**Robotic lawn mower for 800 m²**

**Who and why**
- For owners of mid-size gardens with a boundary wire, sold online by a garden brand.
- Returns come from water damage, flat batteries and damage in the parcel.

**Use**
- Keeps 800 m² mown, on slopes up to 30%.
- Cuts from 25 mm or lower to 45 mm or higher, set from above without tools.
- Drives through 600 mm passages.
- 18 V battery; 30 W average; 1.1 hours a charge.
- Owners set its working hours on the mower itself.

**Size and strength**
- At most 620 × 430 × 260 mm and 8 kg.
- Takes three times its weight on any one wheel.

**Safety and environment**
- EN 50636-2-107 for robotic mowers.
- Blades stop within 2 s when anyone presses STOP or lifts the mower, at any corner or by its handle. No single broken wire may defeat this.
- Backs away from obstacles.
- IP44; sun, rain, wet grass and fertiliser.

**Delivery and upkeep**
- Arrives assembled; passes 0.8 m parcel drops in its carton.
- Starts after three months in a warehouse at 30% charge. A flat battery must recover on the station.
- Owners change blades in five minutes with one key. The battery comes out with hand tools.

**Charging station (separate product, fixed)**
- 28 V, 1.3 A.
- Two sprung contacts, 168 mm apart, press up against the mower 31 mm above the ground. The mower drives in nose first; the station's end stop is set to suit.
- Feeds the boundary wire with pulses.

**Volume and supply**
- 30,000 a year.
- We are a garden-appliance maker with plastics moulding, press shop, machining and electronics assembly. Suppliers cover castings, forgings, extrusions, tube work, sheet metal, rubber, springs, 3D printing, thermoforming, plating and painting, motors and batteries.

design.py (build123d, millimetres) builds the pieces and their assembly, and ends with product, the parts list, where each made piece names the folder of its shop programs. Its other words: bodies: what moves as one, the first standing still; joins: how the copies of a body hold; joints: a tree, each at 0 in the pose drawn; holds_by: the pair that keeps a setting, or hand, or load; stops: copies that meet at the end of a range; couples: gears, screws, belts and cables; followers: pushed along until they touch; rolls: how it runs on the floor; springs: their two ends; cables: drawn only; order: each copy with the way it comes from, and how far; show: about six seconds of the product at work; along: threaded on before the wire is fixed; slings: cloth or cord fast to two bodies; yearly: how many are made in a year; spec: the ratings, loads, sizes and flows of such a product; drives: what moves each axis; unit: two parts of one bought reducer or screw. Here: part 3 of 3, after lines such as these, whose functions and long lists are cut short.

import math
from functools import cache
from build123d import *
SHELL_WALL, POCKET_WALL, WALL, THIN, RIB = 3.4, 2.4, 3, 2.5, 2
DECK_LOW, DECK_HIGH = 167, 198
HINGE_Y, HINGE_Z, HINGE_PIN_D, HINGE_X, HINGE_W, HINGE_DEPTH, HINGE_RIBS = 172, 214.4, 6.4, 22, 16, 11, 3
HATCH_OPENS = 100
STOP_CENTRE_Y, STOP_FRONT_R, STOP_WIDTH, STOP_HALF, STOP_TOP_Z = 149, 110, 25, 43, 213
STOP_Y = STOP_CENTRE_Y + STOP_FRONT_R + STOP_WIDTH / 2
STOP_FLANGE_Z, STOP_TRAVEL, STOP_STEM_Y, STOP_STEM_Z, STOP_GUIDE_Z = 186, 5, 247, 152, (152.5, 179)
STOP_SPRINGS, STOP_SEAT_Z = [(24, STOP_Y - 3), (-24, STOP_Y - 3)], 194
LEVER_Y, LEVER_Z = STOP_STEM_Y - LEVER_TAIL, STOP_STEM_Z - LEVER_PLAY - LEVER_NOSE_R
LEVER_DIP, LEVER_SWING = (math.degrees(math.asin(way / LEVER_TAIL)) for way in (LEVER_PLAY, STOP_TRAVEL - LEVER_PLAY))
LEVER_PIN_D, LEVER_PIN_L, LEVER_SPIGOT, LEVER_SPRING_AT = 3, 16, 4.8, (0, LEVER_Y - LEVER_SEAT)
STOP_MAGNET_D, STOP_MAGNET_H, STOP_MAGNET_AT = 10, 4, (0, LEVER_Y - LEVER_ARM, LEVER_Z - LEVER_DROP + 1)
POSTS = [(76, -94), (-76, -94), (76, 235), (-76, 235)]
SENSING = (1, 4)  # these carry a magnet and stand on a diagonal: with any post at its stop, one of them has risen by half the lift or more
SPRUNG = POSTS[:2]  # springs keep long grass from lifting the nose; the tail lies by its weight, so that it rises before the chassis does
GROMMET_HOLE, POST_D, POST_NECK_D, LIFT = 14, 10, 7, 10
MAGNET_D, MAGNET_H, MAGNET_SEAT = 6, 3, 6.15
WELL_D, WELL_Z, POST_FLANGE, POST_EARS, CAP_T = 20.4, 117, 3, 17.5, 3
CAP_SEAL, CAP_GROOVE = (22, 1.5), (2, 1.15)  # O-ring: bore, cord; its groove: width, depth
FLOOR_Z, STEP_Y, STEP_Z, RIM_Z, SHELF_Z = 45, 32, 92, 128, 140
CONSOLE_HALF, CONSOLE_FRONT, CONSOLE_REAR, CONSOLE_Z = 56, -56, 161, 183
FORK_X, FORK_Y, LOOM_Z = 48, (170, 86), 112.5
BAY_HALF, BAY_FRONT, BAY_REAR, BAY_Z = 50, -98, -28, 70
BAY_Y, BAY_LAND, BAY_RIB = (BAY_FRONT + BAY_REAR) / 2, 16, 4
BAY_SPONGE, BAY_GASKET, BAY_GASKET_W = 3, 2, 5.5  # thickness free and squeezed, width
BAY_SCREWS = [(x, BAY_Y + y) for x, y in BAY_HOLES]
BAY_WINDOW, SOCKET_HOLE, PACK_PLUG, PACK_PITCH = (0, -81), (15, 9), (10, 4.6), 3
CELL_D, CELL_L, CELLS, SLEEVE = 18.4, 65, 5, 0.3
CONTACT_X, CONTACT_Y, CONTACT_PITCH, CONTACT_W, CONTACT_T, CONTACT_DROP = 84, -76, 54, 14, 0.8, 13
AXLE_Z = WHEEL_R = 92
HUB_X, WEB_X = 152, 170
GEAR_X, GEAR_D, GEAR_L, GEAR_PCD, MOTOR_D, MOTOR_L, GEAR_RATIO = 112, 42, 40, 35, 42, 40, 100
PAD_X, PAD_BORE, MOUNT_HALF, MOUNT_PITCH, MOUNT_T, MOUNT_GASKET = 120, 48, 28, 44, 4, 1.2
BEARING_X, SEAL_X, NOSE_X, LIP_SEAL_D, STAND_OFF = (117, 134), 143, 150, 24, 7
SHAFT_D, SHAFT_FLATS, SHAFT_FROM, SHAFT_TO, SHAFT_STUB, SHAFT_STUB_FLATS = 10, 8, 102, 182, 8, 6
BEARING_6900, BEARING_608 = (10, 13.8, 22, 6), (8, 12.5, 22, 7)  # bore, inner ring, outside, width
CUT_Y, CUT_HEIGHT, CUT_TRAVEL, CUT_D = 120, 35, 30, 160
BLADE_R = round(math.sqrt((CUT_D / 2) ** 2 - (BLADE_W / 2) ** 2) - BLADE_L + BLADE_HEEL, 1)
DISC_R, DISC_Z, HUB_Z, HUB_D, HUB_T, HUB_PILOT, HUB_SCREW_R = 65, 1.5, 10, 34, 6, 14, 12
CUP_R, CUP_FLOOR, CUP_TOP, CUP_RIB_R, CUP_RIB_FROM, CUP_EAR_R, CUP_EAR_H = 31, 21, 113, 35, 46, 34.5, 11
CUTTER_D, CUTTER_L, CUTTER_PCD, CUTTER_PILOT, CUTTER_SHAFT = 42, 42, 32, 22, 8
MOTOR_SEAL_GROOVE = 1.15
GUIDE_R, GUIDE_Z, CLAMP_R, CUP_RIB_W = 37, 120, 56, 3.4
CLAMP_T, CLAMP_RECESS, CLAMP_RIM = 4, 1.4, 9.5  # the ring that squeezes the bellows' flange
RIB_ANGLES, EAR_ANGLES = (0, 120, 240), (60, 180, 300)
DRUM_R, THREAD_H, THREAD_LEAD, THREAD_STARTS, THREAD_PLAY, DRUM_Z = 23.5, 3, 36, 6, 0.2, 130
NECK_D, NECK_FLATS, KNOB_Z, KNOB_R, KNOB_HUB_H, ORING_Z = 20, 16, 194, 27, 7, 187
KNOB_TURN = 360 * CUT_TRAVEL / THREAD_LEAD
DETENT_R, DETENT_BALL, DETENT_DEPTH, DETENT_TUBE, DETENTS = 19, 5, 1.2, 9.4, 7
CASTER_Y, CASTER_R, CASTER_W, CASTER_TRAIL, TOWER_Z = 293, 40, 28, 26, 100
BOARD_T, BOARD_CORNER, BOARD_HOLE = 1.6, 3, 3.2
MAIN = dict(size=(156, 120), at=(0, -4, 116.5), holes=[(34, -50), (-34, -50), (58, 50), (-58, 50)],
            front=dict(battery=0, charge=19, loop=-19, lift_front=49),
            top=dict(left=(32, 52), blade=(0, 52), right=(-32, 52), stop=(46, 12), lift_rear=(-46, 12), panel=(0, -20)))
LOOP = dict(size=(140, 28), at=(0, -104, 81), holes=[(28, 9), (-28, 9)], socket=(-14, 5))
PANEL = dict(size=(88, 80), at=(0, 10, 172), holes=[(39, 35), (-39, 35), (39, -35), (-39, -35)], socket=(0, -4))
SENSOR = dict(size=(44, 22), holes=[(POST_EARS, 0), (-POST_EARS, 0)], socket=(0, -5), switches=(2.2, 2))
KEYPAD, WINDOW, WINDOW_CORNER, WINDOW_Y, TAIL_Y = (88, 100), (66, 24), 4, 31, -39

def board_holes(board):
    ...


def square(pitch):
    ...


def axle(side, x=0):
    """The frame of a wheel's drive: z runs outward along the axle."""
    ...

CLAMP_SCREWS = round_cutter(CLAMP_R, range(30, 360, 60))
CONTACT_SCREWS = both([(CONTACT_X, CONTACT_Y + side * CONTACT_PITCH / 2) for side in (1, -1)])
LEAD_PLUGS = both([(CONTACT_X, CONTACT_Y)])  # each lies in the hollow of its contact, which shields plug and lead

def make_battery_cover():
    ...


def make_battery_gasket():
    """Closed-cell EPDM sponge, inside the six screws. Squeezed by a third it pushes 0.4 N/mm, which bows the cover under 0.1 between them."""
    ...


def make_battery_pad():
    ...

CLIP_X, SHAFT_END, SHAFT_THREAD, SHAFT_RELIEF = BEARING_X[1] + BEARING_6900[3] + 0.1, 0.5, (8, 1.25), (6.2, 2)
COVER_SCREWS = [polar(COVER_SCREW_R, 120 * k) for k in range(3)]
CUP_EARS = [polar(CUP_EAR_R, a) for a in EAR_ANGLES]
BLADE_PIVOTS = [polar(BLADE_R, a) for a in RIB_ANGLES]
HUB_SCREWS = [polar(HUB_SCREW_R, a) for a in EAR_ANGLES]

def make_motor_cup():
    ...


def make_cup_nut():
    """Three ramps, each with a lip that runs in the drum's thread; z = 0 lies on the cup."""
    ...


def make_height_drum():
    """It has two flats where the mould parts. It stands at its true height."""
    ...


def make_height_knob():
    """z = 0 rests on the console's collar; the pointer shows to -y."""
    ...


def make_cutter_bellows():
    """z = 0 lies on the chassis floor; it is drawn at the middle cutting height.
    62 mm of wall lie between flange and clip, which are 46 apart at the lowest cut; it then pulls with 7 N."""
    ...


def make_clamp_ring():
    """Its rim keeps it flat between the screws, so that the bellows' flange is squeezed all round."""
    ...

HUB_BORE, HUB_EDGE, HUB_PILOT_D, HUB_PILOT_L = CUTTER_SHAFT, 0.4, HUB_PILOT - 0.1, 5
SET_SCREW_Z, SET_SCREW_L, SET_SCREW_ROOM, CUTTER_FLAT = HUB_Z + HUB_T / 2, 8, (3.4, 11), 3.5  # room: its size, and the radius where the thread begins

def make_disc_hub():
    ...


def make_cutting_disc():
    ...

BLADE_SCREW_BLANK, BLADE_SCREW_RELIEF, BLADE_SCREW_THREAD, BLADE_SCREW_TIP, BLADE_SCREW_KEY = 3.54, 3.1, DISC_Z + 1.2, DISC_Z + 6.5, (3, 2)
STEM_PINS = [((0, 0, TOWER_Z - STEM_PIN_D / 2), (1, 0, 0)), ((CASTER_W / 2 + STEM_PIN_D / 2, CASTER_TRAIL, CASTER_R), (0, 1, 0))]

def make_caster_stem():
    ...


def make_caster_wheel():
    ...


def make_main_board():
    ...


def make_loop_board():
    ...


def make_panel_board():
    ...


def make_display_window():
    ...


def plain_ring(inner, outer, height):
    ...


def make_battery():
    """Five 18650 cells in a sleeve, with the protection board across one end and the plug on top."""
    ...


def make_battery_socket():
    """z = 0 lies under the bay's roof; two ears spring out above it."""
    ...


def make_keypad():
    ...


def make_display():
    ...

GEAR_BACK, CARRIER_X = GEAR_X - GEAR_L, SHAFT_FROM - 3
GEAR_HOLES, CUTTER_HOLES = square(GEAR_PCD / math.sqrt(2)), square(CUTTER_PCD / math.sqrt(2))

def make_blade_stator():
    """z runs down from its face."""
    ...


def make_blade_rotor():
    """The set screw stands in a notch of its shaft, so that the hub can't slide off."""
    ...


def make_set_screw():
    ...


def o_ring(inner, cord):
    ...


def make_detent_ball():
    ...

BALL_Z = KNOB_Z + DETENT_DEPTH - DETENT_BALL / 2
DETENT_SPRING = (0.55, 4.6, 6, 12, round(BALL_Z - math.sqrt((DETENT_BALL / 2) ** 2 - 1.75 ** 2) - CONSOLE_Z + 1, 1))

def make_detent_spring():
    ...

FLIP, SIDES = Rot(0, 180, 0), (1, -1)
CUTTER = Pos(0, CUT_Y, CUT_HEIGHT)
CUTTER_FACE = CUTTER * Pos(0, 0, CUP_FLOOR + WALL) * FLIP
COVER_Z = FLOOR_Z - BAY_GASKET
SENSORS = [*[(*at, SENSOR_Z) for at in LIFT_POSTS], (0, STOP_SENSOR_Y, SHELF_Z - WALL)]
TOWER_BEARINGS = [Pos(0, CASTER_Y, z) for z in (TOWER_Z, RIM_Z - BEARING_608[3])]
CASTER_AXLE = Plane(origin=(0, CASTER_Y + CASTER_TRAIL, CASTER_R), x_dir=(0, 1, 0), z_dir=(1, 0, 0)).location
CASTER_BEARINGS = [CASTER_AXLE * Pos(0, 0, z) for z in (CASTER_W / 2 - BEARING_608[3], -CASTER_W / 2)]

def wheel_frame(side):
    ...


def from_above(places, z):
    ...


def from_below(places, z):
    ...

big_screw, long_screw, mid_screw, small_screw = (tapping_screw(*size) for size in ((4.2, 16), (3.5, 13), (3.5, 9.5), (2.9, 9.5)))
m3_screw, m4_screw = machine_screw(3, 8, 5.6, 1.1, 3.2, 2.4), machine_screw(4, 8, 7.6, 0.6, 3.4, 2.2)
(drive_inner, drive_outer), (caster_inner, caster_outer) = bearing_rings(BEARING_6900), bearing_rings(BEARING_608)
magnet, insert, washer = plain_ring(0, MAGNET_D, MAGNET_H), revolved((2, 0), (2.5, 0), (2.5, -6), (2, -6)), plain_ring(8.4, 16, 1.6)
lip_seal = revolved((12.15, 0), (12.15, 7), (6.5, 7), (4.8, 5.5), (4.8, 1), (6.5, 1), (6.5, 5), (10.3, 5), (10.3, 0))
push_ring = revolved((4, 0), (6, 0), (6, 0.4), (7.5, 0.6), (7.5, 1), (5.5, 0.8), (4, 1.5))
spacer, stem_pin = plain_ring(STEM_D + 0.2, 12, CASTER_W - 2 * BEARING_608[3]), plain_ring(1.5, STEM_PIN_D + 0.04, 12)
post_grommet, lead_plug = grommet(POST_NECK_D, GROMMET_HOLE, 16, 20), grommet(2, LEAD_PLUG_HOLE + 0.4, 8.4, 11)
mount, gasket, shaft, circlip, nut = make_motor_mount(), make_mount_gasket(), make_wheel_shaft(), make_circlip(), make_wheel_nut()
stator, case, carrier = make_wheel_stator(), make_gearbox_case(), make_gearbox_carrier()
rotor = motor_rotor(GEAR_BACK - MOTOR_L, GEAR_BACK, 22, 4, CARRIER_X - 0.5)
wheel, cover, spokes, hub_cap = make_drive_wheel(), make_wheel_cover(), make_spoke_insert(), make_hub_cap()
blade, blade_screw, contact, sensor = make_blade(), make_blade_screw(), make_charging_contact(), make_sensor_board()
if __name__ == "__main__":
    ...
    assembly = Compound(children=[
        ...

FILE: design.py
        *[axle(side, PAD_X + MOUNT_GASKET / 2 - 0.75) * gasket for side in SIDES],  # Mount gasket
        *[axle(side) * at * big_screw for side in SIDES for at in from_above(square(MOUNT_PITCH), PAD_X + MOUNT_GASKET + MOUNT_T)],  # Mount screw
        *[axle(side) * stator for side in SIDES],  # Wheel motor stator
        *[axle(side) * rotor for side in SIDES],  # Wheel motor rotor
        *[axle(side) * case for side in SIDES],  # Gearbox case
        *[wheel_frame(side) * carrier for side in SIDES],  # Gearbox carrier
        *[axle(side) * at * m3_screw for side in SIDES for at in from_above(GEAR_HOLES, GEAR_X + 3.5)],  # Gearbox screw
        *[wheel_frame(side) * shaft for side in SIDES],  # Wheel shaft
        *[axle(side, x) * drive_inner for side in SIDES for x in BEARING_X],  # Drive bearing inner ring
        *[axle(side, x) * drive_outer for side in SIDES for x in BEARING_X],  # Drive bearing outer ring
        *[axle(side, CLIP_X) * circlip for side in SIDES],  # Circlip
        *[axle(side, SEAL_X) * lip_seal for side in SIDES],  # Lip seal
        *[wheel_frame(side) * wheel for side in SIDES],  # Drive wheel
        *[wheel_frame(side) * cover for side in SIDES],  # Wheel cover
        *[wheel_frame(side) * spokes for side in SIDES],  # Spoke insert
        *[wheel_frame(side) * hub_cap for side in SIDES],  # Hub cap
        *[wheel_frame(side) * at * small_screw for side in SIDES for at in from_below(COVER_SCREWS, WEB_X - WALL)],  # Wheel cover screw
        *[axle(side, WEB_X) * washer for side in SIDES],  # Wheel washer
        *[axle(side, WEB_X + 1.6) * nut for side in SIDES],  # Wheel nut
        CUTTER * make_motor_cup(),  # Motor cup-1
        CUTTER * Pos(0, 0, CUP_TOP) * make_cup_nut(),  # Cup nut-1
        *[CUTTER * at * long_screw for at in from_above(CUP_EARS, CUP_TOP + THIN)],  # Nut screw
        CUTTER_FACE * Pos(0, 0, MOTOR_SEAL_GROOVE / 2) * o_ring(CUTTER_PILOT, 1.5),  # Blade motor seal-1
        CUTTER_FACE * make_blade_stator(),  # Blade motor stator-1
        CUTTER_FACE * make_blade_rotor(),  # Blade motor rotor-1
        *[CUTTER * at * m3_screw for at in from_below(CUTTER_HOLES, CUP_FLOOR)],  # Blade motor screw
        CUTTER * make_disc_hub(),  # Disc hub-1
        CUTTER * Pos(CUTTER_FLAT + SET_SCREW_L, 0, SET_SCREW_Z) * Rot(0, 90, 0) * make_set_screw(),  # Hub screw-1
        CUTTER * make_cutting_disc(),  # Cutting disc-1
        *[CUTTER * at * m4_screw for at in from_below(HUB_SCREWS, HUB_Z - WALL)],  # Disc screw
        *[CUTTER * at * insert for at in from_below(BLADE_PIVOTS, DISC_Z)],  # Blade insert
        *[CUTTER * Rot(0, 0, angle) * Pos(BLADE_R, 0, 0) * blade for angle in RIB_ANGLES],  # Blade
        *[CUTTER * at * blade_screw for at in from_above(BLADE_PIVOTS, 0)],  # Blade screw
        Pos(0, CUT_Y, STEP_Z) * make_cutter_bellows(),  # Cutter bellows-1
        CUTTER * Pos(0, 0, CUP_FLOOR + 0.5) * plain_ring(2 * CUP_R - 0.4, 2 * CUP_R + 1, 5),  # Bellows clamp-1
        Pos(0, CUT_Y, STEP_Z) * make_clamp_ring(),  # Clamp ring-1
        *[at * long_screw for at in from_below(CLAMP_SCREWS, STEP_Z - CLAMP_T)],  # Clamp screw
        Pos(0, CUT_Y, 0) * make_height_drum(),  # Height drum-1
        Pos(0, CUT_Y, ORING_Z) * o_ring(16.5, 2),  # Knob seal-1
        Pos(0, CUT_Y, KNOB_Z) * make_height_knob(),  # Height knob-1
        Pos(0, CUT_Y, KNOB_Z + KNOB_HUB_H + WALL) * long_screw,  # Knob screw-1
        Pos(0, CUT_Y + DETENT_R, BALL_Z) * make_detent_ball(),  # Detent ball-1
        Pos(0, CUT_Y + DETENT_R, CONSOLE_Z - 1) * make_detent_spring(),  # Detent spring-1
        Pos(0, CASTER_Y, 0) * make_caster_stem(),  # Caster stem-1
        CASTER_AXLE * make_caster_wheel(),  # Caster wheel-1
        *[at * caster_inner for at in TOWER_BEARINGS + CASTER_BEARINGS],  # Caster bearing inner ring
        *[at * caster_outer for at in TOWER_BEARINGS + CASTER_BEARINGS],  # Caster bearing outer ring
        *[at * Pos(0, 0, BEARING_608[3]) * spacer for at in (TOWER_BEARINGS[0], CASTER_BEARINGS[1])],  # Caster spacer
        *[at * push_ring for at in (Pos(0, CASTER_Y, RIM_Z), CASTER_BEARINGS[1] * FLIP)],  # Push-on ring
        *[Pos(0, CASTER_Y, 0) * Plane(at, z_dir=along).location * Pos(0, 0, -6) * stem_pin for at, along in STEM_PINS],  # Stem pin
        Pos(0, BAY_Y, COVER_Z + BAY_RIB) * make_battery(),  # Battery-1
        Pos(*BAY_WINDOW, BAY_Z) * make_battery_socket(),  # Battery socket-1
        Pos(0, BAY_Y, BAY_Z - 6) * make_battery_pad(),  # Battery pad-1
        Pos(0, BAY_Y, COVER_Z + (BAY_GASKET - BAY_SPONGE) / 2) * make_battery_gasket(),  # Battery gasket-1
        Pos(0, BAY_Y, COVER_Z) * make_battery_cover(),  # Battery cover-1
        *[at * long_screw for at in from_below(BAY_SCREWS, COVER_Z - WALL)],  # Battery screw
        *[Pos(side * CONTACT_X, CONTACT_Y, FLOOR_Z) * Rot(0, 0, 90) * contact for side in SIDES],  # Charging contact
        *[at * mid_screw for at in from_below(CONTACT_SCREWS, FLOOR_Z - CONTACT_T)],  # Contact screw
        *[at * lead_plug for at in from_above(LEAD_PLUGS, FLOOR_Z + WALL)],  # Lead plug
        Pos(*MAIN["at"]) * make_main_board(),  # Main board-1
        *[at * small_screw for at in from_above(board_holes(MAIN), MAIN["at"][2] + BOARD_T)],  # Main board screw
        Pos(*LOOP["at"]) * make_loop_board(),  # Loop board-1
        *[at * small_screw for at in from_above(board_holes(LOOP), LOOP["at"][2] + BOARD_T)],  # Loop board screw
        Pos(*PANEL["at"]) * FLIP * make_panel_board(),  # Panel board-1
        *[at * small_screw for at in from_below(board_holes(PANEL), PANEL["at"][2] - BOARD_T)],  # Panel board screw
        *[Pos(*at) * FLIP * sensor for at in SENSORS],  # Sensor board
        *[Pos(x + dx, y, z - BOARD_T) * FLIP * small_screw for x, y, z in SENSORS for dx, _ in SENSOR["holes"]],  # Sensor board screw
        Pos(0, WINDOW_Y, PANEL["at"][2]) * make_display(),  # Display-1
        Pos(0, WINDOW_Y, CONSOLE_Z) * make_display_window(),  # Display window-1
        Pos(0, 0, CONSOLE_Z) * make_keypad(),  # Keypad-1
    ])


# ---------------------------------------------------------------- product

X, Y, FORWARD, UP, DOWN = [1, 0, 0], [0, 1, 0], [0, -1, 0], [0, 0, 1], [0, 0, -1]
BLACK, GLOSS, ORANGE, GREY = "#232427 plastic", "#101114 plastic", "#ff9a0d plastic", "#3b3d40 plastic"
GEARMOTOR = f"brushless motor 18 V 12 W with Hall sensors and planetary gearbox {GEAR_RATIO}:1, hollow output with two flats"
BLADE_MOTOR = "brushless motor 18 V 25 W 2600 rpm with Hall sensors and sealed ball bearings"


def copies(name, count, first=1):
    return [f"{name}-{k}" for k in range(first, first + count)]


def made(name, material, finish, **more):
    return name, {"folder": name.lower().replace(" ", "_"), "material": material, "finish": finish, **more}


def bought(name, what, material, finish, grams, **more):
    return name, {"bought": what, "material": material, "finish": finish, "grams": grams, **more}


def screws(what, *names):
    return [(f"{name} screw", {"bought": what, "material": "stainless steel 304", "finish": "stainless steel"}) for name in names]


def thread(d, pitch, at, z0, z1, male=False):
    return {"male": male, "d": d, "pitch": pitch, "from": [*at, z0], "to": [*at, z1]}


def put(names, way=None, travel=30, **more):
    return {"put": [names] if isinstance(names, str) else names, **({"from": way, "travel": travel} if way else {}), **more}


def group(name, *steps):
    return {"group": name, "steps": list(steps)}


def bearing(kind, k):
    return [f"{kind} bearing outer ring-{k}", f"{kind} bearing inner ring-{k}"]


def wheel_body(k):
    return ([f"{name}-{k}" for name in ("Drive wheel", "Wheel shaft", "Gearbox carrier", "Circlip", "Wheel cover", "Spoke insert", "Hub cap", "Wheel washer", "Wheel nut")]
            + copies("Drive bearing inner ring", 2, 2 * k - 1) + copies("Wheel cover screw", 3, 3 * k - 2))


def drive_steps(k):
    out, inward = [SIDES[k - 1], 0, 0], [-SIDES[k - 1], 0, 0]
    return [group(f"shaft {k}", put(f"Wheel shaft-{k}"), put(bearing("Drive", 2 * k - 1), out, 70)),
            group(f"drive {k}", put(f"Motor mount-{k}"), put(f"@shaft {k}", inward, 80), put(bearing("Drive", 2 * k), out, 55),
                  put(f"Circlip-{k}", out, 50), put(f"Lip seal-{k}", out, 45),
                  put([f"{name}-{k}" for name in ("Gearbox case", "Gearbox carrier", "Wheel motor stator", "Wheel motor rotor")], inward),
                  put(copies("Gearbox screw", 4, 4 * k - 3), out, 45), put(f"Mount gasket-{k}", inward, 100)),
            put(f"@drive {k}", out, 100), put(copies("Mount screw", 4, 4 * k - 3), out, 40)]


def wheel_steps(k):
    out, inward = [SIDES[k - 1], 0, 0], [-SIDES[k - 1], 0, 0]
    return [group(f"wheel {k}", put(f"Drive wheel-{k}"), put(f"Spoke insert-{k}", out), put(f"Wheel cover-{k}", out), put(copies("Wheel cover screw", 3, 3 * k - 2), inward, 35)),
            put(f"@wheel {k}", out, 40), put(f"Wheel washer-{k}", out), put(f"Wheel nut-{k}", out), put(f"Hub cap-{k}", out)]


def way(d, finish, *points):
    """A cable: each point is x, y, z, with its direction, and its body if that isn't the chassis."""
    return {"d": d, "finish": finish, "through": [[p[2] if len(p) > 2 else "chassis", list(p[0]), list(p[1])] for p in points]}


def loom(colours, pitch, *points, d=1.1):
    """Single cores that run side by side."""
    sides = [Vector(X)]
    for _, (x, y, _) in points:
        side = Vector(y, -x, 0).normalized() if x or y else Vector(X)
        sides.append(side if side.dot(sides[-1]) >= 0 else -side)
    return [way(d, f"{colour} plastic", *[([round(v, 1) for v in Vector(at) + side * pitch * (k - (len(colours) - 1) / 2)], heading) for (at, heading), side in zip(points, sides[1:])])
            for k, colour in enumerate(colours)]


SENSOR_CORES, RIBBON_CORES = ("red", "yellow", "white", "black"), ("red", *["light grey"] * 7)  # red is pin 1
HANGING_CORES = SENSOR_CORES[::-1]  # the sensor boards hang with their parts down


def main_top(name):
    x, y = MAIN["top"][name]
    return (x, y + MAIN["at"][1], MAIN["at"][2] + BOARD_T + 7), DOWN


def main_front(name):
    return (MAIN["front"][name], MAIN["at"][1] - MAIN["size"][1] / 2 + 1, MAIN["at"][2] + BOARD_T + 3), Y


def sensor_socket(k):
    x, y, z = SENSORS[k]
    return (x, y + SENSOR["socket"][1], z - BOARD_T - 6), DOWN


def through_forks(side):
    return [*[((side * FORK_X, y, LOOM_Z), (0, -1, 0)) for y in FORK_Y], ((side * FORK_X, 68, 122), (0, -1, 1)), ((side * 47, 22, 142), (0, -1, 0))]


def side_cables(side, name):
    x = MAIN["top"][name][0]
    return [way(4, "black rubber", ((side * (GEAR_BACK - MOTOR_L), 8, AXLE_Z + 8), (-side, 0, 0)), ((side * 16, 26, 104), Y), ((side * 24, 56, 106), (side * 0.3, 1, 0)),
                ((x, 74, 130), UP), ((x, 61, 147), (0, -1, 0)), main_top(name)),
            way(2.2, "red plastic" if side < 0 else "blue plastic", ((side * CONTACT_X, CONTACT_Y, FLOOR_Z - CONTACT_DROP), UP), ((side * CONTACT_X, CONTACT_Y, FLOOR_Z + 8), UP),
                ((side * 52, -76, 82), (-side, -0.1, 0.4)), ((19 + side * 6, -84, 108), (-side * 0.3, 0, 1)),
                ((MAIN["front"]["charge"] + side * 1.25, *main_front("charge")[0][1:]), Y))]


product = {
    "name": "Robotic lawn mower, 800 m2",
    "yearly": 30000,
    "pieces": dict([
        made("Lower chassis", "PP-GF30", GREY), made("Upper chassis", "PBT-GF30", GREY),  # neither swells in the damp; the keypad sticks to PBT
        made("Shell", "ASA", BLACK), made("Nose skirt", "ASA", BLACK), made("Ring", "ASA", ORANGE),
        made("Hatch", "ASA", GLOSS), made("Hinge cover", "ASA", GLOSS), made("Stop button", "ASA", "#e8391f plastic"), made("Button carrier", "acetal (POM)", BLACK),
        made("Shell post", "PA6-GF30", GREY), made("Post cap", "acetal (POM)", "white plastic"), made("Post boot", "rubber EPDM", "black rubber"),
        made("Post spring", "stainless steel 304", "stainless steel"), made("Stop spring", "stainless steel 304", "stainless steel"),
        made("Detent spring", "stainless steel 304", "stainless steel"), made("Lever spring", "stainless steel 304", "stainless steel"), made("Stop lever", "ASA", BLACK),
        made("Motor mount", "PA6-GF30", BLACK), made("Mount gasket", "rubber EPDM", "black rubber"),
        made("Wheel shaft", "stainless steel 303", "stainless steel", threads=[thread(*SHAFT_THREAD, (0, 0), WEB_X + SHAFT_RELIEF[1], SHAFT_TO, True)]),
        made("Drive wheel", "PP-GF30", BLACK), made("Wheel cover", "ASA", BLACK), made("Spoke insert", "ASA", ORANGE), made("Hub cap", "ASA", GLOSS),
        made("Motor cup", "PP-GF30", GREY), made("Cup nut", "PA6", "#d9d4c4 plastic"), made("Height drum", "acetal (POM)", "white plastic"),
        made("Height knob", "ASA", ORANGE), made("Cutter bellows", "rubber EPDM", "black rubber"), made("Clamp ring", "PP-GF30", GREY),
        made("Disc hub", "aluminium 6061-T6", "aluminium", threads=[
            *[thread(4, 0.7, at, HUB_Z, HUB_Z + HUB_T) for at in HUB_SCREWS],
            {"male": False, "d": 3, "pitch": 0.5, "from": [SET_SCREW_ROOM[1], 0, SET_SCREW_Z], "to": [HUB_BORE / 2, 0, SET_SCREW_Z]}]),
        made("Cutting disc", "PA6-GF30", BLACK), made("Blade", "stainless steel 420", "stainless steel"),
        made("Blade screw", "bolt steel 23MnB4", "zinc steel", threads=[thread(4, 0.7, (0, 0), BLADE_SCREW_THREAD, BLADE_SCREW_TIP, True)]),
        made("Caster stem", "bolt steel 23MnB4", "zinc steel"), made("Caster wheel", "PP", BLACK),  # the stem is quenched and tempered to 8.8 after bending
        made("Battery cover", "PP-GF30", GREY), made("Battery gasket", "foam", "black foam"), made("Battery pad", "foam", "dark grey foam"),
        made("Charging contact", "phosphor bronze", "nickel"), made("Display window", "PC", "clear"),
        made("Main board", "FR4", "green"), made("Loop board", "FR4", "green"), made("Panel board", "FR4", "green"), made("Sensor board", "FR4", "green"),
        bought("Wheel motor stator", GEARMOTOR, "steel", "black paint", 205), bought("Wheel motor rotor", GEARMOTOR, "steel", "steel", 80),
        bought("Gearbox case", GEARMOTOR, "steel", "steel", 235, threads=[thread(3, 0.5, at, GEAR_X, GEAR_X - 7) for at in GEAR_HOLES]),
        bought("Gearbox carrier", GEARMOTOR, "steel", "steel", 30),
        bought("Blade motor stator", BLADE_MOTOR, "steel", "aluminium", 240, threads=[thread(3, 0.5, at, 0, -6.5) for at in CUTTER_HOLES]),
        bought("Blade motor rotor", BLADE_MOTOR, "steel", "steel", 105),
        bought("Battery", "lithium-ion battery pack 18 V 2.1 Ah, five 18650 cells with protection board, thermistor and three-pole plug", "steel", "#2a62b8 plastic", 260),
        bought("Battery socket", "snap-in panel socket, three poles, 8 A, for blind mating", "PA6", "black plastic", 2),
        bought("Display", "graphic LCD 128 x 32, 3.3 V 0.1 W", "glass", "#3c4a42 plastic", 14),
        bought("Keypad", "self-adhesive membrane keypad, nine keys with ON/OFF and START, with flat tail", "PET", "#8b8e91 plastic", 12),

        bought("Chassis seal", "EPDM sponge cord 4 mm, joined to a ring", "foam", "light grey rubber", 8),
        bought("Vent", "snap-in vent plug with PTFE membrane, IP67", "PA6", "white plastic", 1),
        bought("Post grommet", "push-in rubber grommet 7 x 14 x 20, groove 3", "rubber EPDM", "black rubber", 2),
        bought("Lead plug", "push-in rubber cable grommet 2 x 7 x 11, groove 3", "rubber EPDM", "black rubber", 1),
        bought("Lip seal", "radial shaft seal DIN 3760 AS 10 x 24 x 7", "rubber NBR", "black rubber", 4),
        bought("Circlip", "circlip DIN 471 10 x 1", "stainless spring steel 301", "stainless steel", 0.3, flexible=True),
        bought("Push-on ring", "push-on retaining clip for an 8 mm shaft", "stainless spring steel 301", "stainless steel", 0.5),
        bought("Stem pin", "slotted spring pin ISO 8752 2.5 x 12", "stainless spring steel 301", "stainless steel", 0.3),
        bought("Caster spacer", "bearing spacer 8.2 x 12 x 14", "aluminium 6061-T6", "aluminium", 2),
        bought("Bellows clamp", "stepless ear hose clip 64 x 5", "stainless steel 304", "stainless steel", 5),
        ("Knob seal", {"bought": "ORING 16.5x2"}), ("Blade motor seal", {"bought": f"ORING {CUTTER_PILOT}x1.5"}), ("Cap seal", {"bought": "ORING {}x{}".format(*CAP_SEAL)}),
        ("Lever pin", {"bought": f"ISO2338 {LEVER_PIN_D}x{LEVER_PIN_L}", "material": "stainless steel 304", "finish": "stainless steel"}),
        ("Detent ball", {"bought": f"BALL {DETENT_BALL}", "material": "stainless steel 420"}),
        # The stop and lift magnets point their north pole down, at the back of the Hall switches, which hang under their boards. A switch is sure to close
        # over 18 mT and to open under 10.5. Stop: 65 mT at rest, 23 with the tail lifted, 7 pressed. Lift: 35 mT at rest, 9 at half the lift.
        ("Stop magnet", {"bought": f"MAGNET {STOP_MAGNET_D}x{STOP_MAGNET_H}"}),
        *[(f"{name} magnet", {"bought": f"MAGNET {MAGNET_D}x{MAGNET_H}"}) for name in ("Catch", "Lift")],
        *[bought(f"{kind} bearing {ring} ring", f"sealed ball bearing {size}-2RS", "bearing steel 100Cr6", "steel", grams)
          for kind, size, rings in (("Drive", 6900, (3, 7)), ("Caster", 608, (4, 8))) for ring, grams in zip(("inner", "outer"), rings)],
        ("Blade insert", {"bought": "INSERT M4x6"}), ("Wheel washer", {"bought": "ISO7089 M8"}), ("Wheel nut", {"bought": "ISO7040 M8"}),
        *screws("TAPPING 4.2x16", "Rim", "Mount"), *screws("TAPPING 3.5x13", "Hinge", "Carrier", "Nut", "Knob", "Battery", "Clamp", "Ring", "Skirt"),
        *screws("TAPPING 3.5x9.5", "Contact"), *screws("TAPPING 2.9x9.5", "Wheel cover", "Cap", "Main board", "Loop board", "Panel board", "Sensor board"),
        *[bought(f"{name} screw", "pan head sealing screw M3 x 8 with an O-ring under the head and a locking patch", "stainless steel 304", "stainless steel", 0.7,
                 threads=[thread(3, 0.5, (0, 0), 0, -8, True)]) for name in ("Gearbox", "Blade motor")],
        # These two have a locking patch, and so have the blade screws.
        *screws("ISO7380 M4x8", "Disc"), *screws("ISO4026 M3x8", "Hub")]),
    "bodies": {
        "chassis": ["Lower chassis-1"],
        "left wheel": wheel_body(1), "right wheel": wheel_body(2), "left rotor": ["Wheel motor rotor-1"], "right rotor": ["Wheel motor rotor-2"],
        "knob": ["Height knob-1", "Height drum-1", "Knob screw-1", "Knob seal-1"], "detent": ["Detent ball-1"],
        "cutter": ["Motor cup-1", "Cup nut-1", "Blade motor stator-1", "Blade motor seal-1", "Cutter bellows-1", "Bellows clamp-1", *copies("Nut screw", 3), *copies("Blade motor screw", 4)],
        "disc": ["Cutting disc-1", "Disc hub-1", "Hub screw-1", "Blade motor rotor-1", *copies("Disc screw", 3), *copies("Blade insert", 3), *copies("Blade screw", 3)],
        **{f"blade {k}": [f"Blade-{k}"] for k in (1, 2, 3)},
        "caster": ["Caster stem-1", *copies("Caster bearing inner ring", 4), *copies("Caster spacer", 2), *copies("Push-on ring", 2), *copies("Stem pin", 2)],
        "caster wheel": ["Caster wheel-1", *copies("Caster bearing outer ring", 2, 3)],
        "shell": ["Shell-1", "Nose skirt-1", "Ring-1", "Hinge cover-1", "Button carrier-1", "Catch magnet-1", *copies("Ring screw", 8), *copies("Hinge screw", 2),
                  *copies("Carrier screw", 4), *copies("Skirt screw", 4), *copies("Post grommet", 4), *copies("Shell post", 4), *copies("Lift magnet", 2), *copies("Stop spring", 2),
                  "Lever pin-1", "Lever spring-1"],
        "hatch": ["Hatch-1", "Catch magnet-2"], "stop button": ["Stop button-1"], "stop lever": ["Stop lever-1", "Stop magnet-1"]},
    "joins": [
        *[[f"Drive bearing outer ring-{k}", f"Motor mount-{(k + 1) // 2}", "press"] for k in range(1, 5)],
        *[[f"Drive bearing inner ring-{k}", f"Wheel shaft-{(k + 1) // 2}", "press"] for k in range(1, 5)],
        *[[f"Caster bearing outer ring-{k}", "Lower chassis-1" if k < 3 else "Caster wheel-1", "press"] for k in range(1, 5)],
        *[[f"{name}-{k}", "Caster stem-1", how] for k in (1, 2) for name, how in (("Push-on ring", "clamp"), ("Stem pin", "press"))],
        *[[f"Post grommet-{k}", other, "snap"] for k in range(1, 5) for other in (f"Shell post-{k}", "Shell-1" if k < 3 else "Button carrier-1")],
        *[[f"Post boot-{k}", f"Post cap-{k}", "press"] for k in range(1, 5)],  # stretched on by 6 %
        *[[f"{a}-{k}", f"{b}-{k}", how] for k in (1, 2) for a, b, how in (("Lip seal", "Motor mount", "press"), ("Circlip", "Wheel shaft", "snap"),
                                                                         ("Hub cap", "Wheel cover", "snap"))],
        *[[f"Lift magnet-{k}", f"Shell post-{post}", "glue"] for k, post in enumerate(SENSING, 1)],
        *[[f"Lead plug-{k}", "Lower chassis-1", "snap"] for k in (1, 2)],
        *[[f"Blade insert-{k}", "Cutting disc-1", "press"] for k in (1, 2, 3)],  # knurled, and sunk in hot
        ["Cutter bellows-1", "Motor cup-1", "press"], ["Bellows clamp-1", "Cutter bellows-1", "clamp"],  # the cuff is stretched on
        ["Vent-1", "Upper chassis-1", "snap"], ["Battery socket-1", "Lower chassis-1", "snap"],
        ["Lever pin-1", "Button carrier-1", "press"], ["Stop magnet-1", "Stop lever-1", "glue"], ["Catch magnet-1", "Shell-1", "glue"], ["Catch magnet-2", "Hatch-1", "glue"],
        ["Keypad-1", "Upper chassis-1", "glue"], ["Display window-1", "Upper chassis-1", "glue"], ["Display-1", "Panel board-1", "solder"]],
    "joints": [
        *[{"name": f"{name} {what}", "type": "hinge", "on": "chassis", "moves": f"{name} {what}", "at": [side * x, 0, AXLE_Z], "axis": X}
          for name, side in (("left", 1), ("right", -1)) for what, x in (("wheel", BEARING_X[1]), ("rotor", GEAR_BACK))],
        {"name": "knob", "type": "hinge", "on": "chassis", "moves": "knob", "at": [0, CUT_Y, KNOB_Z], "axis": DOWN, "range": [-KNOB_TURN / 2, KNOB_TURN / 2],
         "holds_by": ["Detent ball-1", "Height knob-1"]},
        {"name": "detent", "type": "slide", "on": "chassis", "moves": "detent", "at": [0, CUT_Y + DETENT_R, BALL_Z], "axis": UP, "range": [-DETENT_DEPTH - 0.1, 0]},
        {"name": "cutting height", "type": "slide", "on": "chassis", "moves": "cutter", "at": [0, CUT_Y, GUIDE_Z], "axis": UP, "range": [-CUT_TRAVEL / 2, CUT_TRAVEL / 2]},
        {"name": "disc", "type": "hinge", "on": "cutter", "moves": "disc", "at": [0, CUT_Y, CUT_HEIGHT + CUP_FLOOR + WALL], "axis": UP},
        *[{"name": f"blade {k}", "type": "hinge", "on": "disc", "moves": f"blade {k}", "at": [x, CUT_Y + y, CUT_HEIGHT], "axis": UP} for k, (x, y) in enumerate(BLADE_PIVOTS, 1)],
        {"name": "caster swivel", "type": "hinge", "on": "chassis", "moves": "caster", "at": [0, CASTER_Y, TOWER_Z], "axis": UP},
        {"name": "caster wheel", "type": "hinge", "on": "caster", "moves": "caster wheel", "at": [0, CASTER_Y + CASTER_TRAIL, CASTER_R], "axis": X},
        # The shell also rocks and shifts on its rubber grommets, so that each post slides by itself and a collision is cushioned
        {"name": "shell lift", "type": "slide", "on": "chassis", "moves": "shell", "at": [*POSTS[0], SHELF_Z], "axis": UP, "range": [0, LIFT]},
        # Two magnets hold the hatch shut, and its weight holds it open
        {"name": "hatch", "type": "hinge", "on": "shell", "moves": "hatch", "at": [0, HINGE_Y, HINGE_Z], "axis": [-1, 0, 0], "range": [0, HATCH_OPENS], "holds_by": "hand"},
        {"name": "stop button", "type": "slide", "on": "shell", "moves": "stop button", "at": [0, STOP_Y, STOP_TOP_Z], "axis": DOWN, "range": [0, STOP_TRAVEL]},
        {"name": "stop lever", "type": "hinge", "on": "shell", "moves": "stop lever", "at": [0, LEVER_Y, LEVER_Z], "axis": [-1, 0, 0], "range": [-LEVER_DIP, LEVER_SWING]}],
    "stops": [
        *[{"joint": "knob", "at": side * KNOB_TURN / 2, "between": ["Height knob-1", "Upper chassis-1"]} for side in SIDES],
        {"joint": "shell lift", "at": 0, "between": ["Shell post-1", "Upper chassis-1"]}, {"joint": "shell lift", "at": LIFT, "between": ["Shell post-1", "Post cap-1"]},
        {"joint": "hatch", "at": 0, "between": ["Hatch-1", "Shell-1"]}, {"joint": "hatch", "at": HATCH_OPENS, "between": ["Hatch-1", "Hinge cover-1"]},
        {"joint": "stop button", "at": 0, "between": ["Stop button-1", "Shell-1"]}, {"joint": "stop button", "at": STOP_TRAVEL, "between": ["Stop button-1", "Button carrier-1"]}],
    "couples": [
        *[{"follows": f"{name} rotor", "drive": f"{name} wheel", "ratio": GEAR_RATIO, "between": [f"Wheel motor rotor-{k}", f"Gearbox carrier-{k}"], "unit": True}
          for k, name in enumerate(("left", "right"), 1)],
        {"follows": "cutting height", "drive": "knob", "ratio": THREAD_LEAD / 360, "between": ["Cup nut-1", "Height drum-1"], "starts": THREAD_STARTS}],
    "followers": [{"joint": "detent", "between": ["Detent ball-1", "Height knob-1"], "toward": 1},
                  {"joint": "stop lever", "between": ["Stop lever-1", "Stop button-1", "Upper chassis-1"], "toward": -1}],
    "springs": [
        *[{"copy": f"Post spring-{k}", "from": ["shell", [x, y, WELL_Z + POST_FLANGE]], "to": ["chassis", [x, y, SHELF_Z]]} for k, (x, y) in enumerate(SPRUNG, 1)],
        *[{"copy": f"Stop spring-{k}", "from": ["shell", [x, y, DECK_LOW]], "to": ["stop button", [x, y, STOP_SEAT_Z]]} for k, (x, y) in enumerate(STOP_SPRINGS, 1)],
        {"copy": "Lever spring-1", "from": ["stop lever", [*LEVER_SPRING_AT, LEVER_Z + THIN / 2]], "to": ["shell", [*LEVER_SPRING_AT, DECK_LOW - WALL]]},
        {"copy": "Detent spring-1", "from": ["chassis", [0, CUT_Y + DETENT_R, CONSOLE_Z - 1]], "to": ["detent", [0, CUT_Y + DETENT_R, CONSOLE_Z - 1 + DETENT_SPRING[4]]]}],
    "slings": [["Cutter bellows-1", "chassis", "cutter"]],  # it folds between the two, but never comes taut
    "rolls": {"along": [0, -1, 0], "wheels": [["left wheel", "Drive wheel-1"], ["right wheel", "Drive wheel-2"], ["caster wheel", "Caster wheel-1"]]},
    # A wheel motor gives 0.028 N m at 3600 rpm; through 100:1 at 72 % that is 2 N m at 36 rpm, or 0.35 m/s.
    "drives": [
        *[{"joint": f"{name} wheel", "by": [f"Wheel motor stator-{k}", f"Wheel motor rotor-{k}"], "rated": 2, "peak": 4, "speed": 216} for k, name in enumerate(("left", "right"), 1)],
        {"joint": "disc", "by": ["Blade motor stator-1", "Blade motor rotor-1"], "rated": 0.09, "peak": 0.2, "speed": 15600}],
    # Supply: the pack's 18 V (3 A, fused at 5 A) feeds the main board; 3.3 V at 0.3 A for all other boards comes from its converter; the station's
    #   28 V at 1.3 A comes in by the two contacts and charges the pack through the board's charge switch. It also feeds and wakes the converter,
    #   so that a flat pack is charged. The ON/OFF key starts the converter, and the controller holds it on; switched off, the mower takes under 0.2 mA.
    # Wheel motors (0.7 A, 1.5 A peak) and blade motor (1.4 A, 2.5 A peak): one three-phase bridge each, and an eight-core lead with phases and Hall signals.
    #   In normal running they brake through their bridges. Whenever the blade's supply is cut, three resistors short its winding: it stops in an estimated 0.8 s, or 1.6 with one phase broken.
    # Stop lever and both lift posts: a sensor board each with two Hall switches, on a four-core lead. Only a magnet in its place pulls the two channels low,
    #   so a broken core, a lost magnet or a missing shell stops the mower. One channel goes to the controller, the other acts without it:
    #   STOP takes the supply off all three bridges until the START key is pressed; a lift at either end takes it off the blade only, so that the mower can back away.
    # Collision: there is no bumper switch. The controller takes the slope, read by the tilt sensor, from the wheels' current, read at the shunts;
    #   an obstacle raises what is left from 0.3 N m a wheel to the 0.8 to 1.5 at which it slips.
    # Loop board: two pickup coils and their amplifiers, on a four-core lead. Panel board: display, keypad and the schedule's clock, on a flat cable.
    "cables": [
        *side_cables(1, "left"), *side_cables(-1, "right"),
        *loom(("red", "white", "black"), PACK_PITCH, ((*BAY_WINDOW, COVER_Z + BAY_RIB + CELL_D + 12), UP), ((*BAY_WINDOW, 105), UP), main_front("battery"), d=1.8),
        way(4, "black rubber", ((0, CUT_Y - CUTTER_D / 2, CUT_HEIGHT + 58), (0, -1, 0.6), "cutter"), ((0, CUT_Y - 36, CUT_HEIGHT + 82), UP, "cutter"),
            ((0, CUT_Y - 38, CUT_HEIGHT + 105), UP, "cutter"), ((0, 50, 140), DOWN), main_top("blade")),
        *loom(SENSOR_CORES, 2, ((LOOP["socket"][0], LOOP["at"][1] + LOOP["socket"][1], LOOP["at"][2] + BOARD_T + 6), UP), ((-17, -94, 112), (0, 0.5, 1)), main_front("loop")),
        # The lid's four leads have service loops: they are plugged in while it is held 150 mm over the tub.
        *loom(HANGING_CORES, 2, sensor_socket(0), ((80, -86, 97), (0.4, 1, 0)), ((90, -52, 97), Y), ((72, -34, 97), (-1, 0, 0)), ((54, -52, 97), FORWARD),
              ((49, -84, 99), FORWARD), ((49, -95, 110), UP), ((49, -84, 121), Y), main_front("lift_front")),
        *loom(HANGING_CORES, 2, sensor_socket(1), ((-72, 241, 100), (0.6, 1, 0)), ((-45, 253, 101), X), ((8, 253, 103), X), ((23, 238, 106), FORWARD), ((8, 223, 109), (-1, 0, 0)),
              ((-30, 220, 111), (-1, -0.3, 0)), ((-FORK_X, 196, LOOM_Z), FORWARD), *through_forks(-1), main_top("lift_rear")),
        *loom(HANGING_CORES, 2, sensor_socket(2), ((2, 203, 119), (0.2, 1, 0)), ((14, 238, 119), (0.6, 1, 0)), ((36, 251, 119), X), ((55, 232, 117), FORWARD),
              ((FORK_X, 196, LOOM_Z), FORWARD), *through_forks(1), main_top("stop")),
        *loom(RIBBON_CORES, 1.27, ((0, PANEL["at"][1] + PANEL["socket"][1], PANEL["at"][2] - BOARD_T - 9), DOWN), ((0, 0, 156), FORWARD), ((0, -40, 156), FORWARD),
              ((0, -45, 151), DOWN), ((0, -40, 146), Y), ((0, 30, 146), Y), ((0, 35, 141), DOWN), ((0, 30, 136), FORWARD), ((0, -16, 136), FORWARD), main_top("panel")),
        way(0.3, "#c98a2b plastic", ((0, TAIL_Y, CONSOLE_Z), DOWN), ((0, TAIL_Y, 175), DOWN), ((0, -28, PANEL["at"][2] - BOARD_T - 1), Y))],
    "order": [
        put("Lower chassis-1"), put(bearing("Caster", 1), DOWN), put("Caster spacer-1", UP), put(bearing("Caster", 2), UP), put(copies("Lead plug", 2), DOWN), put("Battery socket-1", DOWN, 45),
        group("cutter", put("Motor cup-1"), put("Blade motor seal-1", UP, 100), put(["Blade motor stator-1", "Blade motor rotor-1"], UP, 120), put(copies("Blade motor screw", 4), DOWN), put("Disc hub-1", DOWN), put("Hub screw-1", X, 35),
              put("Cup nut-1", UP), put(copies("Nut screw", 3), UP), put("Height drum-1", UP, 36, lead=THREAD_LEAD, at=[0, CUT_Y, DRUM_Z]), put("Knob seal-1", UP)),
        put("@cutter", UP, 100), put("Cutter bellows-1", DOWN, 60), put("Bellows clamp-1", DOWN), put("Clamp ring-1", DOWN, 60), put(copies("Clamp screw", len(CLAMP_SCREWS)), DOWN, 60),
        *drive_steps(1), *drive_steps(2),
        put(copies("Charging contact", 2), DOWN), put(copies("Contact screw", 4), DOWN),
        put("Loop board-1", UP, 60), put(copies("Loop board screw", 2), UP, 60), put("Main board-1", UP), put(copies("Main board screw", 4), UP), put("Chassis seal-1", UP),
        *[group(f"post {k}", put(f"Shell post-{post}"), put(f"Lift magnet-{k}", DOWN)) for k, post in enumerate(SENSING, 1)],
        group("panel", put("Panel board-1"), put("Display-1", UP)),
        group("lid", put("Upper chassis-1"), put("@post 1", UP), put("@post 2", UP), put(copies("Shell post", 2, 2), UP), put(copies("Post spring", 2), UP, 60),
              put(copies("Cap seal", 4), UP, 50), put(copies("Post cap", 4), UP, 55),
              put(copies("Cap screw", 8), UP, 50), put(copies("Post boot", 4), UP, 40), put(copies("Sensor board", 3), DOWN), put(copies("Sensor board screw", 6), DOWN),
              put("@panel", DOWN, 70), put(copies("Panel board screw", 4), DOWN, 70), put("Display window-1", UP), put("Keypad-1", UP), put("Vent-1", UP)),
        put("@lid", UP, 90), put(copies("Rim screw", 14), UP),
        put("Detent spring-1", UP), put("Detent ball-1", UP), put("Height knob-1", UP), put("Knob screw-1", UP),
        put("Battery pad-1", DOWN, 40), put("Battery-1", DOWN, 45), put("Battery gasket-1", DOWN), put("Battery cover-1", DOWN), put(copies("Battery screw", len(BAY_SCREWS)), DOWN),
        group("caster wheel", put("Caster wheel-1"), put(bearing("Caster", 3), X), put("Caster spacer-2", [-1, 0, 0]), put(bearing("Caster", 4), [-1, 0, 0])),
        group("caster", put("Caster stem-1"), put("Stem pin-1", [-1, 0, 0]), put("Stem pin-2", Y), put("@caster wheel", [-1, 0, 0], 40), put("Push-on ring-2", [-1, 0, 0])),
        put("@caster", DOWN, 50), put("Push-on ring-1", UP), *wheel_steps(1), *wheel_steps(2),
        group("disc", put("Cutting disc-1"), put(copies("Blade insert", 3), DOWN), put(copies("Blade", 3), DOWN), put(copies("Blade screw", 3), DOWN)),
        put("@disc", DOWN), put(copies("Disc screw", 3), DOWN),
        group("hatch", put("Hatch-1"), put("Catch magnet-2", DOWN)), group("lever", put("Stop lever-1"), put("Stop magnet-1", UP)),
        group("carrier", put("Button carrier-1"), put(copies("Post grommet", 2, 3), DOWN), put(copies("Stop spring", 2), UP),
              put("Lever spring-1", DOWN), put("@lever", DOWN), put("Lever pin-1", X)),
        group("body", put("Shell-1"), put(copies("Post grommet", 2), DOWN, 150), put("Catch magnet-1", UP, 50), put("Ring-1", UP, 80), put(copies("Ring screw", 8), DOWN, 180),
              put("@hatch", UP, 60), put("Hinge cover-1", UP, 40), put(copies("Hinge screw", 2), DOWN, 180), put("Stop button-1", DOWN, 190), put("@carrier", DOWN, 170),
              put(copies("Carrier screw", 4), DOWN, 160), put("Nose skirt-1", DOWN, 110), put(copies("Skirt screw", 4), DOWN, 110)),
        put("@body", UP, 190)],
    "show": [
        {"move": {"hatch": HATCH_OPENS}, "seconds": 0.8}, {"move": {"knob": -KNOB_TURN / 2}, "seconds": 0.8}, {"move": {"hatch": 0}, "seconds": 0.6},
        {"move": {"roll": 600, "disc": 2880}, "seconds": 2, "steady": True},
        {"move": {"roll": 540, "caster swivel": 180, "disc": 3600}, "seconds": 0.5, "steady": True}, {"move": {"roll": 330, "disc": 4680}, "seconds": 0.7, "steady": True},
        {"move": {"stop button": STOP_TRAVEL}, "seconds": 0.3}, {"move": {"stop button": 0}, "seconds": 0.3}],
    "spec": {"size": [380, 550, 230], "grams": 7000, "volts": 18, "watts": 30, "ip": 44, "run_hours": 1.1,
             "loads": [{"joint": f"{name} wheel", "newton_metres": 4} for name in ("left", "right")]},
}
